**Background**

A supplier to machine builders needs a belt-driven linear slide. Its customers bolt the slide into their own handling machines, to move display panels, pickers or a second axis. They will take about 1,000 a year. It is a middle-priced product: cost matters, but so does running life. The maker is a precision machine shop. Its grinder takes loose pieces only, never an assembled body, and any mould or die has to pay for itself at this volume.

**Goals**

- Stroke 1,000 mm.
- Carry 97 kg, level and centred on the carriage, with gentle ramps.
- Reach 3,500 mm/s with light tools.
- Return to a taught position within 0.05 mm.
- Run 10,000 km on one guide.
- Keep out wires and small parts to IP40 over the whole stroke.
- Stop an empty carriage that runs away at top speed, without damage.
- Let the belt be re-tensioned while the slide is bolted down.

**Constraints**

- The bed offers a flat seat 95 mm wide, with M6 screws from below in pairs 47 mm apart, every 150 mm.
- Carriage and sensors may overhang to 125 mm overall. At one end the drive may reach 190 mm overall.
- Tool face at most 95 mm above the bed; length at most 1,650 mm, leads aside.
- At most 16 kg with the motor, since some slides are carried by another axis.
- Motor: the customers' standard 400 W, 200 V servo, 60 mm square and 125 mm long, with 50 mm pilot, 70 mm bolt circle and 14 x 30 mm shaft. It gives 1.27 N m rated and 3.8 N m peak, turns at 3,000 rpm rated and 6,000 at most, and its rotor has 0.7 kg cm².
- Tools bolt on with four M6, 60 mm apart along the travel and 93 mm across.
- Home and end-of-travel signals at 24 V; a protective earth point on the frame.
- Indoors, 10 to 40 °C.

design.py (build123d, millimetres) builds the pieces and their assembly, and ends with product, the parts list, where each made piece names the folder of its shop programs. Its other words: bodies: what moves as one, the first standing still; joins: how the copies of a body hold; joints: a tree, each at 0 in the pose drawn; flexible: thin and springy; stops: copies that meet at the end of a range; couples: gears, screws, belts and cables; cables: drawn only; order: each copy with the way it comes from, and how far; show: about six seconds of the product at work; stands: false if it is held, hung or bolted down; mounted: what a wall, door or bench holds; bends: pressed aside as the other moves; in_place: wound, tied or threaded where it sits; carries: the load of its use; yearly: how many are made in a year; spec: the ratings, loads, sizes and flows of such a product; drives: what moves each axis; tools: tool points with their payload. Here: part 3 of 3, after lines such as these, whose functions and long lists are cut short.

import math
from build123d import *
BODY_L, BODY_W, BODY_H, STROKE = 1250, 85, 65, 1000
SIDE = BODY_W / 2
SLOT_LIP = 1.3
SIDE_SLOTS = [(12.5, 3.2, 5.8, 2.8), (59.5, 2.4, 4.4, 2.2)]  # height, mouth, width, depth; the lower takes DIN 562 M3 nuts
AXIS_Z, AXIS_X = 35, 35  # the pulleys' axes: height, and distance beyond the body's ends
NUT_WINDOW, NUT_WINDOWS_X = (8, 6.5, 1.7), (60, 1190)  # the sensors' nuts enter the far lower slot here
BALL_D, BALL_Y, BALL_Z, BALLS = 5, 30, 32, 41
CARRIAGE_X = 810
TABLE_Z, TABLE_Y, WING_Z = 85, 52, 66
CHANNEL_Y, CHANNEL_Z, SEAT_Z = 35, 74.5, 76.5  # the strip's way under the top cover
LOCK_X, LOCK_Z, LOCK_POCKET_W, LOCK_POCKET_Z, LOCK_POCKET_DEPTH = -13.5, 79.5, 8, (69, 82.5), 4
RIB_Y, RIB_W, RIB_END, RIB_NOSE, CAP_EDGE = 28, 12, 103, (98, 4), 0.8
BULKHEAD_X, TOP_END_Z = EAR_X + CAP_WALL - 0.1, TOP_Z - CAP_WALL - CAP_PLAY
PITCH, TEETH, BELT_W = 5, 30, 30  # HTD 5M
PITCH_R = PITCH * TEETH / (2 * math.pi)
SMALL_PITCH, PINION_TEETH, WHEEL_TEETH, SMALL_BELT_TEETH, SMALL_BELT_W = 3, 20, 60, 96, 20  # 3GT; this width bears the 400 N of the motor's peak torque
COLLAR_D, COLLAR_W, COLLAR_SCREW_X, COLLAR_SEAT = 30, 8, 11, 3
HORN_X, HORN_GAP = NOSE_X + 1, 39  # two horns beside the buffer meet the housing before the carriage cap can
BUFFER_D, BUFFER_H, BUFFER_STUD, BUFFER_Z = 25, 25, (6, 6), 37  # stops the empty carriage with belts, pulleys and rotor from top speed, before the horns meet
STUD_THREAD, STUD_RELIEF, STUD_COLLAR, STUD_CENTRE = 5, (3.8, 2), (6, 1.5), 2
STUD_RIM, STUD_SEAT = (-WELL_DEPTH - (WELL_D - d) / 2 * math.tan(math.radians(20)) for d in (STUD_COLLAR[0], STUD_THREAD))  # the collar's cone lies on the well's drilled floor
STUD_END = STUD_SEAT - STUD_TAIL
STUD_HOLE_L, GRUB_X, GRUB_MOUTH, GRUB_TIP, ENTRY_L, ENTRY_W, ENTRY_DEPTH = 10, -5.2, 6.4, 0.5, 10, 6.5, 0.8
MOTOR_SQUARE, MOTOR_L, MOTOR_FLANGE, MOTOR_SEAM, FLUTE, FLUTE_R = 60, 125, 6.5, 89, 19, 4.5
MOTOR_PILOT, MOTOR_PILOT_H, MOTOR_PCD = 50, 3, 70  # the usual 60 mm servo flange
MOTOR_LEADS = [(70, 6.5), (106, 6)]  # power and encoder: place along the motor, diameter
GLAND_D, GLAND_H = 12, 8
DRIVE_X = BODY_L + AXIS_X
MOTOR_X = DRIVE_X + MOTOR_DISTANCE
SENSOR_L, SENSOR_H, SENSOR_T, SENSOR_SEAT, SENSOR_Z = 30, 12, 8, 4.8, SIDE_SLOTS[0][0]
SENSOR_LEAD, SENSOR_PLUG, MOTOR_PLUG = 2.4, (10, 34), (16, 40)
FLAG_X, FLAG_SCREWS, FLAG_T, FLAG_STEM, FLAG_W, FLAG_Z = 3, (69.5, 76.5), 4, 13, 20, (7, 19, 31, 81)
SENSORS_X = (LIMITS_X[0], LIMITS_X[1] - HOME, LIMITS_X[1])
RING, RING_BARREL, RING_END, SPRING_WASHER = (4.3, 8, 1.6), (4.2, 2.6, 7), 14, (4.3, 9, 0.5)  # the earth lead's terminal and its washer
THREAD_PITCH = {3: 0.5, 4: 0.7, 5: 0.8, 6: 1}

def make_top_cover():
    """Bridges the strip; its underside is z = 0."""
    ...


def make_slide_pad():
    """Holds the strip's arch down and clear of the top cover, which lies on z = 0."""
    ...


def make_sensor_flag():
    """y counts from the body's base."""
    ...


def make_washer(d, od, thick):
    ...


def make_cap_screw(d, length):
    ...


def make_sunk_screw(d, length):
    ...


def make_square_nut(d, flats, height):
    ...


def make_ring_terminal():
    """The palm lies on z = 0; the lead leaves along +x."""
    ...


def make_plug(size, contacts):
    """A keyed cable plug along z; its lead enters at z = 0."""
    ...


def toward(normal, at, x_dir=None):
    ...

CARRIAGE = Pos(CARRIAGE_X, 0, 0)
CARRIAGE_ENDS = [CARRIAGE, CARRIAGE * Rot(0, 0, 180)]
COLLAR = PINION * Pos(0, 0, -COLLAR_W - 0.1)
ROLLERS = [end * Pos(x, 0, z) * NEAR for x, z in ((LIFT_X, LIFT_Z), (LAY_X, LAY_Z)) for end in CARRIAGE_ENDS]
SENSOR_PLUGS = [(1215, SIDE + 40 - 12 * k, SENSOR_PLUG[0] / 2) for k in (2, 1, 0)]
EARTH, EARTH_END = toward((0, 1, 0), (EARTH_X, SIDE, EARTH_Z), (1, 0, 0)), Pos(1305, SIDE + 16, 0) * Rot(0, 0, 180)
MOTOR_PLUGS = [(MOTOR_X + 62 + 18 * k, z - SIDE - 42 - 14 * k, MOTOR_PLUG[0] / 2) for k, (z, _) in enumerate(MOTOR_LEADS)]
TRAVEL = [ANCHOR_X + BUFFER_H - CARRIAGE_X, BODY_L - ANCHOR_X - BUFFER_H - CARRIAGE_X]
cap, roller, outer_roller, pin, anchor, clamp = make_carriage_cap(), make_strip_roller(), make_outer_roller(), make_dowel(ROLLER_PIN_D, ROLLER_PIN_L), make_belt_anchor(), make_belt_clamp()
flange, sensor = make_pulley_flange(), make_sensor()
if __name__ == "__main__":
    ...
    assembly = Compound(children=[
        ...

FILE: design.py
        CARRIAGE * Pos(0, 0, SEAT_Z) * make_slide_pad(),  # Slide pad-1
        CARRIAGE * Pos(0, 0, SEAT_Z) * make_top_cover(),  # Top cover-1
        *[end * toward((0, -1, 0), (LOCK_X, LOCK_POCKET_DEPTH - TABLE_Y, LOCK_Z)) * make_cap_screw(3, 20) for end in CARRIAGE_ENDS],  # Top cover screw
        *[end * cap for end in CARRIAGE_ENDS],  # Carriage cap
        *[end * toward((1, 0, 0), (BULKHEAD_X, s * RIB_Y, LOCK_Z)) * make_cap_screw(3, 10) for end in CARRIAGE_ENDS for s in (-1, 1)],  # Cap screw
        CARRIAGE * toward((0, 1, 0), (FLAG_X, TABLE_Y, 0), (-1, 0, 0)) * make_sensor_flag(),  # Sensor flag-1
        *[CARRIAGE * toward((0, 1, 0), (FLAG_X, TABLE_Y + FLAG_T, z)) * make_sunk_screw(3, 8) for z in FLAG_SCREWS],  # Flag screw
        *[toward((0, 1, 0), (x, SIDE, SENSOR_Z), (-1, 0, 0)) * sensor for x in SENSORS_X[::2]],  # Limit sensor
        toward((0, 1, 0), (SENSORS_X[1], SIDE, SENSOR_Z), (-1, 0, 0)) * sensor,  # Home sensor-1
        *[toward((0, 1, 0), (x, SIDE + SENSOR_SEAT, SENSOR_Z)) * make_cap_screw(3, 8) for x in SENSORS_X],  # Sensor screw
        *[toward((0, -1, 0), (x, SIDE - SLOT_LIP, SENSOR_Z), (1, 0, 0)) * make_square_nut(3, 5.5, 1.8) for x in SENSORS_X],  # Slot nut
        *[place * make_ring_terminal() for place in (EARTH, EARTH_END)],  # Earth terminal
        EARTH * Pos(0, 0, RING[2]) * make_washer(*SPRING_WASHER),  # Earth washer-1
        EARTH * Pos(0, 0, RING[2] + SPRING_WASHER[2]) * make_cap_screw(4, 10),  # Earth screw-1
        *[toward((1, 0, 0), at) * make_plug(SENSOR_PLUG, 3) for at in SENSOR_PLUGS],  # Sensor plug
        toward((0, -1, 0), MOTOR_PLUGS[0]) * make_plug(MOTOR_PLUG, 4),  # Power plug-1
        toward((0, -1, 0), MOTOR_PLUGS[1]) * make_plug(MOTOR_PLUG, 8),  # Encoder plug-1
    ])


def made(name, material, finish, **more):
    return {name: {"folder": name.lower().replace(" ", "_"), "material": material, "finish": finish, **more}}


def copies(name, *numbers):
    return [f"{name}-{k}" for k in numbers]


def every(name, count):
    return copies(name, *range(1, count + 1))


def put(names, way, travel, **more):
    return {"put": [names] if isinstance(names, str) else names, "from": way, "travel": travel, **more}


def thread(male, d, start, end):
    return {"male": male, "d": d, "pitch": THREAD_PITCH[d], "from": start, "to": end}


ALUMINIUM, ANODISED = "aluminium 6061-T6", "#c4cad2 anodised aluminium"
SERVO = "AC servo motor 60 mm flange, 400 W, 200 V, 2.8 A, 1.27 N m, 3000 rpm (6000 at most), rotor 0.7 kg cm2, with 17 bit absolute encoder"
PX, MX, PY, MY, PZ, MZ = [1, 0, 0], [-1, 0, 0], [0, 1, 0], [0, -1, 0], [0, 0, 1], [0, 0, -1]
LEAD = PITCH * TEETH  # travel for one turn of the drive shaft
RATIO = WHEEL_TEETH / PINION_TEETH
MOTOR_RATED, MOTOR_PEAK, EFFICIENCY, PAYLOAD = 1.27, 3.8, 0.94, 97
THRUST = RATIO * EFFICIENCY * 1000 / PITCH_R  # newtons for each N m of the motor
COLLAR_KEY = list(COLLAR.y_axis.direction)

LEAD_X = [x + SENSOR_L / 2 for x in SENSORS_X]
LEAD_Y = SIDE + SENSOR_T / 2
DUCT_Y, DUCT_Z = SIDE - SLOT_LIP - SIDE_SLOTS[0][3] / 2, SENSOR_Z - (SIDE_SLOTS[0][2] - SENSOR_LEAD) / 2  # a lead that lies behind the slot's lower lip
RING_MOUTH = Pos(RING_END, 0, RING_BARREL[0] / 2)

product = {
    "name": f"Belt-driven linear slide MG85, {STROKE} mm stroke",
    "yearly": 1000,
    "stands": False, "mounted": ["Body-1"],  # in use it is bolted down through the holes in its base
    "pieces": {
        **made("Body", "aluminium 6063-T6", ANODISED),
        **made("Raceway", "bearing steel 100Cr6", "ground steel"),  # ground first and then bonded on seats that are milled in one pass, not ground in place
        **made("Strip clamp", "aluminium 5052-H32", "black anodised aluminium"),
        **made("End housing", ALUMINIUM, ANODISED),
        **made("Bottom plate", "structural steel S355", "zinc steel"),
        **made("Housing stud", "alloy steel 42CrMo4", "blackened steel", threads=[thread(True, 5, [0, 0, STUD_SEAT - STUD_RELIEF[1]], [0, 0, STUD_END])]),
        **made("Round cap", "ABS", "#1b1d20 plastic"),
        **made("Tension block", ALUMINIUM, "aluminium"),
        **made("Idler axle", "steel C45", "steel"),
        **made("Idler pulley", ALUMINIUM, "aluminium"),
        **made("Pulley flange", ALUMINIUM, "aluminium"),
        **made("Drive shaft", "steel C45", "steel"),
        **made("Drive pulley", ALUMINIUM, "aluminium"),
        **made("Motor plate", ALUMINIUM, ANODISED),
        **made("Reduction pulley", ALUMINIUM, "aluminium"),
        **made("Motor pinion", ALUMINIUM, "aluminium"),
        **made("Pinion flange", ALUMINIUM, "aluminium"),
        **made("Reduction cover", "ABS", "#2b3038 plastic"),
        **made("Slider", "case-hardening steel 16MnCr5", "#e2e4e8 nickel"),
        **made("Return cap", "acetal (POM)", "black plastic"),
        **made("Wiper", "rubber NBR", "black rubber"),
        **made("Wiper plate", "stainless steel 304", "stainless steel"),
        **made("Belt anchor", ALUMINIUM, "aluminium"),
        **made("Belt clamp", "aluminium 5052-H32", "aluminium"),
        **made("Strip roller", "acetal (POM)", "white plastic"),
        **made("Top cover", ALUMINIUM, ANODISED),
        **made("Carriage cap", "ABS", "#3d434c plastic"),
        **made("Sensor flag", "structural steel S355", "zinc steel"),
        **made("Return guide", "acetal (POM)", "black plastic"),
        **made("Return tube", "acetal (POM)", "black plastic"),
        **made("Ball retainer", "stainless steel 304", "stainless steel", flexible=True),
        **made("Slide pad", "acetal (POM)", "#3d434c plastic"),
        **made("Outer roller", "acetal (POM)", "white plastic"),
        **made("Idler spacer", "free-cutting steel 11SMnPb30", "steel"),
        **made("Bearing bridge", ALUMINIUM, "aluminium"),
        "Cover strip": {"bought": "sealing strip 68 x 0.1, hard-rolled and magnetic, cut from the roll", "material": "stainless spring steel 301", "finish": "polished stainless steel", "grams": 68, "flexible": True},
        "Magnet strip": {"bought": "rubber ferrite magnet strip 4 x 1.5, cut from the roll", "material": "rubber", "finish": "black rubber", "grams": 27},
        "Main belt": {"bought": "timing belt HTD 5M, 30 wide, polyurethane with steel cords, open, 2695 long", "material": "rubber", "finish": "black rubber", "grams": 330, "flexible": True},
        "Reduction belt": {"bought": "timing belt round-tooth 3 mm (3GT), 20 wide, endless, 288 long, 96 teeth", "material": "rubber", "finish": "black rubber", "grams": 15, "flexible": True},
        "Ball chain": {"bought": "ball chain, 41 steel balls of 5 mm in a resin cage with side bands", "material": "bearing steel", "finish": "steel", "grams": 22},
        "Buffer": {"bought": "polyurethane stop buffer 25 x 25, 90 Shore A, one stud M6 x 6", "material": "TPU", "finish": "black rubber", "grams": 22, "threads": [thread(True, BUFFER_STUD[0], [0, 0, 0], [0, 0, -BUFFER_STUD[1]])]},
        "Blanking plug": {"bought": "barbed rubber plug for a 4.5 hole, head 7", "material": "rubber", "finish": "black rubber", "grams": 0.2},
        "Earth terminal": {"bought": "bare ring terminal 2.5 mm2, M4", "material": "copper, tinned", "finish": "tin", "grams": 1.2},
        "Earth washer": {"bought": "DIN137 M4"},
        "Earth screw": {"bought": "ISO4762 M4x10", "finish": "stainless steel"},
        "Grease nipple": {"bought": "grease nipple M4, straight", "material": "brass", "finish": "nickel", "grams": 1.4, "threads": [thread(True, 4, [0, 0, 0], [0, 0, -4])]},
        "Servo motor": {"bought": SERVO, "material": "aluminium", "finish": "#111214 paint", "grams": 1200},
        "Motor rotor": {"bought": SERVO, "material": "steel", "finish": "steel", "grams": 145},
        "Clamp collar": {"bought": "slit clamp collar 16 x 30 x 8", "material": "aluminium", "finish": "aluminium", "grams": 10, "threads": [thread(False, 3, [COLLAR_SCREW_X, -0.75, COLLAR_W / 2], [COLLAR_SCREW_X, -10, COLLAR_W / 2])]},
        "Drive bearing inner": {"bought": "BEARING 6004"},
        "Drive bearing outer": {"bought": "BEARING 6004"},
        "Idler bearing inner": {"bought": "BEARING 6002"},
        "Idler bearing outer": {"bought": "BEARING 6002"},
        "Pinion bearing inner": {"bought": "BEARING 6900"},
        "Pinion bearing outer": {"bought": "BEARING 6900"},
        "Roller bearing inner": {"bought": "BEARING 683"},
        "Roller bearing outer": {"bought": "BEARING 683"},
        "Drive circlip": {"bought": "bore circlip DIN 472 42 x 1.75, groove 44.5 x 1.85", "material": "spring steel", "finish": "blackened spring steel", "grams": 5.4, "flexible": True},
        "Idler circlip": {"bought": "bore circlip DIN 472 32 x 1.2, groove 33.7 x 1.3", "material": "spring steel", "finish": "blackened spring steel", "grams": 2.2, "flexible": True},
        "Drive key": {"bought": "parallel key DIN6885 A 6 x 6 x 28, steel C45", "material": "steel C45", "finish": "bright steel", "grams": 7.5},
        "Reduction key": {"bought": "parallel key DIN6885 A 5 x 5 x 25, steel C45", "material": "steel C45", "finish": "bright steel", "grams": 4.7},
        "End washer": {"bought": "heavy washer DIN 7349 M6, 17 x 3, zinc steel", "material": "steel", "finish": "zinc steel", "grams": 4.6},
        "Limit sensor": {"bought": "inductive proximity sensor 30 x 12 x 8, range 2.5 mm, 24 V, 15 mA, normally closed", "material": "PBT", "finish": "black plastic", "grams": 8},
        "Home sensor": {"bought": "inductive proximity sensor 30 x 12 x 8, range 2.5 mm, 24 V, 15 mA, normally open", "material": "PBT", "finish": "black plastic", "grams": 8},
        "Slot nut": {"bought": "square nut DIN 562 M3", "material": "steel", "finish": "zinc steel", "grams": 0.4, "threads": [thread(False, 3, [0, 0, 0], [0, 0, 1.8])]},
        "Sensor plug": {"bought": "moulded cable plug M8 A, 3 pins, 60 V, 3 A", "material": "PA6", "finish": "black plastic", "grams": 6},
        "Power plug": {"bought": "servo power cable plug, 4 pins with earth, keyed, 250 V, 12 A", "material": "PA6", "finish": "black plastic", "grams": 20},
        "Encoder plug": {"bought": "encoder cable plug, 8 pins, keyed and screened, 30 V, 2 A", "material": "PA6", "finish": "black plastic", "grams": 20},
        "Roller pin": {"bought": "ISO2338 3x14"},
        "Housing dowel": {"bought": "ISO2338 4x12"},
        # screws are set with medium thread locker, which also seals the grease plugs; those that bear on ABS have a nylon patch instead
        "Bottom screw": {"bought": "ISO10642 M3x8"},
        "Clamp screw": {"bought": "ISO10642 M4x12"},
        "Plate screw": {"bought": "ISO10642 M5x16"},
        "Axle set screw": {"bought": "ISO4026 M3x6"},
        "Strip set screw": {"bought": "ISO4026 M4x5"},
        "Tension lock screw": {"bought": "ISO4026 M4x16"},
        "Stud set screw": {"bought": "cone-point socket set screw ISO 4027 M5 x 6", "material": "steel", "finish": "zinc steel", "grams": 0.6, "threads": [thread(True, 5, [0, 0, 0], [0, 0, (5 - GRUB_TIP) / 2 - 6])]},  # draws with about 2 kN
        "Grease plug": {"bought": "ISO4026 M6x4"},
        "Flag screw": {"bought": "ISO10642 M3x8"},
        "Sensor screw": {"bought": "ISO4762 M3x8"},
        "Cap screw": {"bought": "ISO4762 M3x10"},
        "Return screw": {"bought": "ISO4762 M3x20"},
        "Top cover screw": {"bought": "ISO4762 M3x20", "finish": "stainless steel"},
        "Cover screw": {"bought": "ISO4762 M3x40", "finish": "stainless steel"},
        "Collar screw": {"bought": "ISO4762 M3x10"},
        "Jack screw": {"bought": "ISO4762 M3x12"},  # draws the bearing bridge until each run of the reduction belt has 200 N
        "Tension screw": {"bought": "ISO4762 M4x16"},  # pulls the greased block against the belt, to 450 N in each run; 3 mm of travel each way
        "Motor screw": {"bought": "ISO4762 M4x25", "finish": "stainless steel"},
        "Anchor screw": {"bought": "ISO4762 M5x35"},
        "End screw": {"bought": "ISO4762 M6x16"},
    },
    "bodies": {
        "frame": [],
        "carriage": ["Slider-1", "Top cover-1", "Slide pad-1", "Sensor flag-1", *[c for name, count in (
            ("Ball chain", 2), ("Ball retainer", 2), ("Return tube", 2), ("Return guide", 4), ("Return cap", 2), ("Wiper", 2), ("Wiper plate", 2), ("Return screw", 4), ("Grease nipple", 2), ("Grease plug", 2),
            ("Belt anchor", 2), ("Anchor screw", 4), ("Belt clamp", 2), ("Clamp screw", 8), ("Roller pin", 4), ("Roller bearing outer", 4),
            ("Top cover screw", 2), ("Carriage cap", 2), ("Cap screw", 4), ("Flag screw", 2)) for c in every(name, count)]],
        "drive shaft": ["Drive shaft-1", "Drive pulley-1", "Drive key-1", *copies("Pulley flange", 3, 4), *every("Drive bearing inner", 2), "Reduction pulley-1", "Reduction key-1", "End washer-1", "End screw-1"],
        "idler": ["Idler pulley-1", *copies("Pulley flange", 1, 2), *every("Idler bearing outer", 2), *every("Idler circlip", 2)],
        "rotor": ["Motor rotor-1", "Motor pinion-1", "Pinion flange-1", "Pinion bearing inner-1", "Clamp collar-1", "Collar screw-1"],
        **{f"roller {k}": [f"Strip roller-{k}"] for k in (1, 2)},
        **{f"roller {k + 2}": [f"Outer roller-{k}", *copies("Roller bearing inner", 2 * k - 1, 2 * k)] for k in (1, 2)},
    },
    "joins": [
        *[[c, "Body-1", "glue"] for c in every("Raceway", 2) + every("Magnet strip", 2)],
        *[[f"Round cap-{k}", f"End housing-{h}", "press"] for k, h in ((1, 1), (2, 1), (3, 2))],
        *[[f"Pulley flange-{k}", "Idler pulley-1" if k < 3 else "Drive pulley-1", "press"] for k in range(1, 5)],
        *[[c, "Idler pulley-1", "press"] for c in every("Idler bearing outer", 2)],
        *[[c, "Drive shaft-1", "press"] for c in every("Drive bearing inner", 2)],
        ["Pinion flange-1", "Motor pinion-1", "press"], ["Clamp collar-1", "Motor pinion-1", "clamp"], ["Motor pinion-1", "Motor rotor-1", "clamp"],
        *[[c, "Slider-1", "press"] for c in every("Roller pin", 4)],
        *[[c, "Body-1", "press"] for c in every("Housing dowel", 4)],
        *[[f"Idler spacer-{k}", f"Idler bearing inner-{k}", "press"] for k in (1, 2)],
        ["Pinion bearing inner-1", "Motor pinion-1", "press"], ["Slide pad-1", "Top cover-1", "press"],
        *[[f"Roller bearing inner-{k}", f"Outer roller-{(k + 1) // 2}", "press"] for k in range(1, 5)],
        *[[f"Roller bearing outer-{k}", f"Carriage cap-{(k + 1) // 2}", "snap"] for k in range(1, 5)],
        *[[c, "Idler pulley-1", "snap"] for c in every("Idler circlip", 2)],
        *[[c, "End housing-2", "snap"] for c in every("Drive circlip", 2) + every("Blanking plug", 2)],
    ],
    "joints": [
        {"name": "Travel", "type": "slide", "on": "frame", "moves": "carriage", "at": [CARRIAGE_X, 0, BALL_Z], "axis": PX, "range": TRAVEL},
        {"name": "drive shaft", "type": "hinge", "on": "frame", "moves": "drive shaft", "at": [DRIVE_X, 0, AXIS_Z], "axis": PY},
        {"name": "idler", "type": "hinge", "on": "frame", "moves": "idler", "at": [-AXIS_X, 0, AXIS_Z], "axis": PY},
        {"name": "rotor", "type": "hinge", "on": "frame", "moves": "rotor", "at": [MOTOR_X, 0, AXIS_Z], "axis": PY},
        *[{"name": f"roller {k}", "type": "hinge", "on": "carriage", "moves": f"roller {k}", "at": list(place.position), "axis": PY} for k, place in enumerate(ROLLERS, 1)],
    ],
    "stops": [{"joint": "travel", "at": TRAVEL[0], "between": ["Belt anchor-2", "Buffer-1"]}, {"joint": "travel", "at": TRAVEL[1], "between": ["Belt anchor-1", "Buffer-2"]}],
    "couples": [
        # each anchor holds one end of the main belt; the belts are drawn at rest on the frame, and run with their pulleys
        {"follows": "drive shaft", "drive": "travel", "ratio": 360 / LEAD, "between": ["Drive pulley-1", "Belt anchor-1"], "belt": "Main belt-1"},
        {"follows": "idler", "drive": "travel", "ratio": 360 / LEAD, "between": ["Idler pulley-1", "Belt anchor-2"], "belt": "Main belt-1"},
        {"follows": "rotor", "drive": "drive shaft", "ratio": RATIO, "between": ["Motor pinion-1", "Reduction pulley-1"], "belt": "Reduction belt-1"},
    ],
    # the four rollers and the slide pad bend the strip; its wave travels with them and clears the other pieces named here, but is drawn at rest
    "bends": [["Cover strip-1", c] for c in ["Slider-1", "Slide pad-1", *every("Carriage cap", 2), *every("Strip roller", 2), *every("Outer roller", 2), *every("Roller pin", 4)]],
    # rated thrust holds to 2,500 mm/s; top speed is the motor's short-time range, for light loads
    "drives": [{"joint": "travel", "by": ["Servo motor-1", "Motor rotor-1"], "rated": round(MOTOR_RATED * THRUST), "peak": round(MOTOR_PEAK * THRUST), "speed": 3500, "brake": False}],
    # the full payload lies level and is 90 times the rotor's inertia: it wants low gains and gentle ramps, and 0.7 m/s at most near the ends, which limit and buffer can stop
    "tools": [{"on": "Slider-1", "at": [CARRIAGE_X, 0, TABLE_Z], "payload_kg": PAYLOAD}],
    "carries": [{"on": ["Slider-1"], "newtons": round(PAYLOAD * 9.81)}],
    # Supply, from a servo drive and controller in their own cabinet:
    #   200 V three-phase from the drive, 2.8 A rated and 8.4 A peak, with earth: power plug, 4 x 0.75 mm2 lead, motor
    #   the drive has its breaker and braking resistor there, and trips when the motor is overloaded
    #   earth from the machine's earth bar: ring terminal, 2.5 mm2 lead, ring terminal, earth screw in the body
    #   5 V, 0.15 A and serial data from the drive: encoder plug, screened lead, encoder
    #   24 V, 3 x 15 mA from the controller: M8 plugs, 3 x 0.14 mm2 leads; limit sensors to the drive's overtravel inputs, home sensor to its home input
    #   the machine's stop button has the drive stop the carriage, and then opens its two safe-torque-off inputs; a horizontal axis has no brake
    "cables": [
        *[{"d": d, "finish": "black rubber", "through": [["frame", [MOTOR_X + MOTOR_SQUARE / 2 + GLAND_H, z - SIDE, AXIS_Z], PX], ["frame", list(plug), MY]]} for (z, d), plug in zip(MOTOR_LEADS, MOTOR_PLUGS)],
        {"d": SENSOR_LEAD, "finish": "black rubber", "through": [
            ["frame", [LEAD_X[0], LEAD_Y, SENSOR_Z], PX], ["frame", [LEAD_X[0] + 30, DUCT_Y, SENSOR_Z], PX], ["frame", [LEAD_X[0] + 50, DUCT_Y, DUCT_Z], PX],
            ["frame", [SENSORS_X[1] - 120, DUCT_Y, DUCT_Z], PX], ["frame", [SENSORS_X[1] - 100, DUCT_Y, SENSOR_Z], PX], ["frame", [SENSORS_X[1] - 70, SIDE + 2, SENSOR_Z], PX],
            ["frame", [SENSORS_X[1] - 25, SIDE + 2, 1.3], PX], ["frame", [LEAD_X[2] + 10, SIDE + 2, 1.3], PX], ["frame", list(SENSOR_PLUGS[0]), PX]]},
        {"d": SENSOR_LEAD, "finish": "black rubber", "through": [
            ["frame", [LEAD_X[1], LEAD_Y, SENSOR_Z], PX], ["frame", [LEAD_X[1] + 30, SIDE + 5.5, 1.3], PX], ["frame", [LEAD_X[2], SIDE + 5.5, 1.3], PX], ["frame", list(SENSOR_PLUGS[1]), PX]]},
        {"d": SENSOR_LEAD, "finish": "black rubber", "through": [["frame", [LEAD_X[2], LEAD_Y, SENSOR_Z], PX], ["frame", list(SENSOR_PLUGS[2]), PX]]},
        {"d": 3.6, "finish": "#7fa82c plastic", "through": [["frame", list((place * RING_MOUTH).position), PX] for place in (EARTH, EARTH_END)]},
    ],
    "order": [
        {"put": ["Body-1"]},
        {"put": ["Raceway-1"], "path": [[0, 12, 0], [0, 0, 50]]}, {"put": ["Raceway-2"], "path": [[0, -12, 0], [0, 0, 50]]},
        put(every("Magnet strip", 2), PZ, 10),
        {"group": "carriage", "steps": [
            {"put": ["Slider-1"]}, put(every("Grease plug", 2), MZ, 10), put("Grease nipple-1", MY, 15), put("Grease nipple-2", PY, 15),
            put(every("Strip roller", 2), PZ, 25), put(copies("Roller pin", 1, 4), MY, 25), put(copies("Roller pin", 2, 3), PY, 25),
            put(every("Return tube", 2), PX, 100),
            *[step for k, way, back in ((1, PX, MX), (2, MX, PX)) for step in (
                {"group": f"return {k}", "steps": [{"put": [f"Return cap-{k}"]}, put(copies("Return guide", 2 * k - 1, 2 * k), back, 15)]},
                put(f"@return {k}", way, 15), put(f"Wiper-{k}", way, 10), put(f"Wiper plate-{k}", way, 10), put(copies("Return screw", 2 * k - 1, 2 * k), way, 25),
                *[put(every("Ball retainer", 2), back, 120)] * (k == 1))],
            {"put": every("Ball chain", 2), "in_place": "threaded"},  # fed in past the retainers, which spring aside
            *[step for k, way in ((1, PX), (2, MX)) for step in (put(f"Belt anchor-{k}", way, 30), put(copies("Anchor screw", 2 * k - 1, 2 * k), way, 80))],
        ]},
        put("@carriage", PX, BODY_L - CARRIAGE_X + HORN_X + 10),
        put(copies("Housing dowel", 1, 2), MX, 15), put(copies("Housing dowel", 3, 4), PX, 15),
        put(copies("Housing stud", 1, 2, 3, 4), MX, 40), put(copies("Housing stud", 5, 6, 7, 8), PX, 40),
        {"group": "idler end", "steps": [{"put": ["End housing-1"]}, put("Buffer-1", PX, 15)]},
        put("@idler end", MX, 40), put(copies("Stud set screw", 1, 2), MY, 10), put(copies("Stud set screw", 3, 4), PY, 10),
        {"group": "drive end", "steps": [{"put": ["End housing-2"]}, put("Buffer-2", MX, 15), put(every("Blanking plug", 2), PX, 20)]},
        put("@drive end", PX, 40), put(copies("Stud set screw", 5, 6), PY, 10), put(copies("Stud set screw", 7, 8), MY, 10),
        {"put": ["Main belt-1"], "in_place": "threaded"},  # through the empty housings, which are open below; each pulley is then lifted into its loop
        {"group": "tensioner", "steps": [
            {"put": ["Tension block-1"]},
            {"group": "idler", "steps": [
                {"put": ["Idler pulley-1"]},
                *[step for k, way in ((1, MY), (2, PY)) for step in (
                    put(f"Pulley flange-{k}", way, 10), put(f"Idler circlip-{k}", way, 20),
                    # the spacer is pressed in with the inner ring on the anvil; a sleeve on the outer ring then presses the bearing home
                    {"group": f"idler bearing {k}", "steps": [{"put": [f"Idler bearing inner-{k}", f"Idler bearing outer-{k}"]}, put(f"Idler spacer-{k}", way, 15)]},
                    put(f"@idler bearing {k}", way, 20))],
            ]},
            put("@idler", PZ, 60), put("Idler axle-1", MY, 60), put(every("Axle set screw", 2), MX, 15),
        ]},
        put("@tensioner", MZ, 70), put(every("Tension screw", 2), MX, 30),
        {"group": "drive pulley", "steps": [{"put": ["Drive pulley-1"]}, put("Pulley flange-3", MY, 15), put("Pulley flange-4", PY, 15)]},
        put("@drive pulley", MZ, 70),
        {"group": "shaft", "steps": [{"put": ["Drive shaft-1"]}, put(["Drive bearing inner-2", "Drive bearing outer-2"], MY, 120), put("Drive key-1", PX, 10)]},
        put("@shaft", PY, 125),  # it slides in; the pulley is turned from below until the key enters
        put("Drive circlip-2", PY, 15), put(["Drive bearing inner-1", "Drive bearing outer-1"], MY, 60), put("Drive circlip-1", MY, 50),
        put(every("Bottom plate", 2), MZ, 10), put(every("Bottom screw", 8), MZ, 12),
        *[{"put": [f"Belt clamp-{k}"], "path": [[0, 0, 0.5], [10 * s, 0, 0], [0, 0, 30]]} for k, s in ((1, 1), (2, -1))],
        put(every("Clamp screw", 8), PZ, 30), put("Tension lock screw-1", PY, 20),
        {"put": ["Cover strip-1"], "in_place": "threaded"},
        {"group": "top cover", "steps": [{"put": ["Top cover-1"]}, put("Slide pad-1", MZ, 15)]},
        put("@top cover", PZ, 15), put("Top cover screw-1", MY, 25), put("Top cover screw-2", PY, 25),
        *[step for k, way, near, far in ((1, PX, 1, 2), (2, MX, 4, 3)) for step in (
            {"group": f"cap {k}", "steps": [
                {"put": [f"Carriage cap-{k}"]},
                {"group": f"outer roller {k}", "steps": [
                    {"put": [f"Outer roller-{k}"]}, *[put([f"Roller bearing inner-{n}", f"Roller bearing outer-{n}"], side, 10) for n, side in ((near, MY), (far, PY))]]},
                put(f"@outer roller {k}", MZ, 15)]},
            put(f"@cap {k}", PZ, 25), put(copies("Cap screw", 2 * k - 1, 2 * k), way, 60))],
        put("Strip clamp-1", PX, 15), put("Strip clamp-2", MX, 15), put(every("Strip set screw", 4), PZ, 10),
        put("Reduction key-1", PX, 10), put("Motor plate-1", MY, 40), put(every("Plate screw", 4), MY, 20),
        put("Reduction pulley-1", MY, 45), put("End washer-1", MY, 15), put("End screw-1", MY, 30),
        {"group": "motor", "steps": [
            {"put": ["Servo motor-1", "Motor rotor-1"]},
            {"group": "pinion", "steps": [
                {"put": ["Motor pinion-1"]}, put("Pinion flange-1", MY, 10), put(["Pinion bearing inner-1", "Pinion bearing outer-1"], MY, 10), put("Clamp collar-1", PY, 15)]},
            put("@pinion", MY, 35), put("Collar screw-1", COLLAR_KEY, 25),
        ]},
        put("@motor", PY, 45),
        {"put": ["Reduction belt-1"], "in_place": "wound"},  # laid over both pulleys with the motor at the inner end of its slots
        put("Bearing bridge-1", MY, 40), put("Jack screw-1", PX, 20), put(every("Motor screw", 4), PY, 140),
        put("Reduction cover-1", MY, 40), put(every("Cover screw", 4), MY, 45),
        put("Round cap-1", MY, 10), put(copies("Round cap", 2, 3), PY, 10),
        put("Sensor flag-1", PY, 10), put(every("Flag screw", 2), PY, 10),
        *[{"put": [f"Slot nut-{k}"], "path": [[NUT_WINDOWS_X[k > 1] - x, 0, 0], [0, 10, 0]]} for k, x in enumerate(SENSORS_X, 1)],
        put([*every("Limit sensor", 2), "Home sensor-1"], PY, 10), put(every("Sensor screw", 3), PY, 15),
        put("Earth terminal-1", PY, 10), put("Earth washer-1", PY, 10), put("Earth screw-1", PY, 15),
        put([*every("Sensor plug", 3), "Power plug-1", "Encoder plug-1", "Earth terminal-2"], PZ, 30),
    ],
    "show": [
        {"move": {"travel": (BODY_L + STROKE) / 2 - CARRIAGE_X}, "seconds": 1},
        {"move": {"travel": (BODY_L - STROKE) / 2 - CARRIAGE_X}, "seconds": 2},
        {"move": {"travel": -350}, "seconds": 1},
        {"move": {"travel": 150}, "seconds": 1.2},
        {"move": {"travel": 0}, "seconds": 0.8},
    ],
    "spec": {
        "grams": 13000,
        "volts": 200, "watts": 400, "ip": 40,
        "mates": [["Slider-1", "M6"], ["Body-1", "M6"], ["Motor plate-1", f"PCD {MOTOR_PCD}"]],
        "loads": [{"on": "Slider-1", "newtons": round(PAYLOAD * 9.81), "way": MZ}, {"joint": "travel", "newtons": round(MOTOR_PEAK * THRUST)}],
    },
}
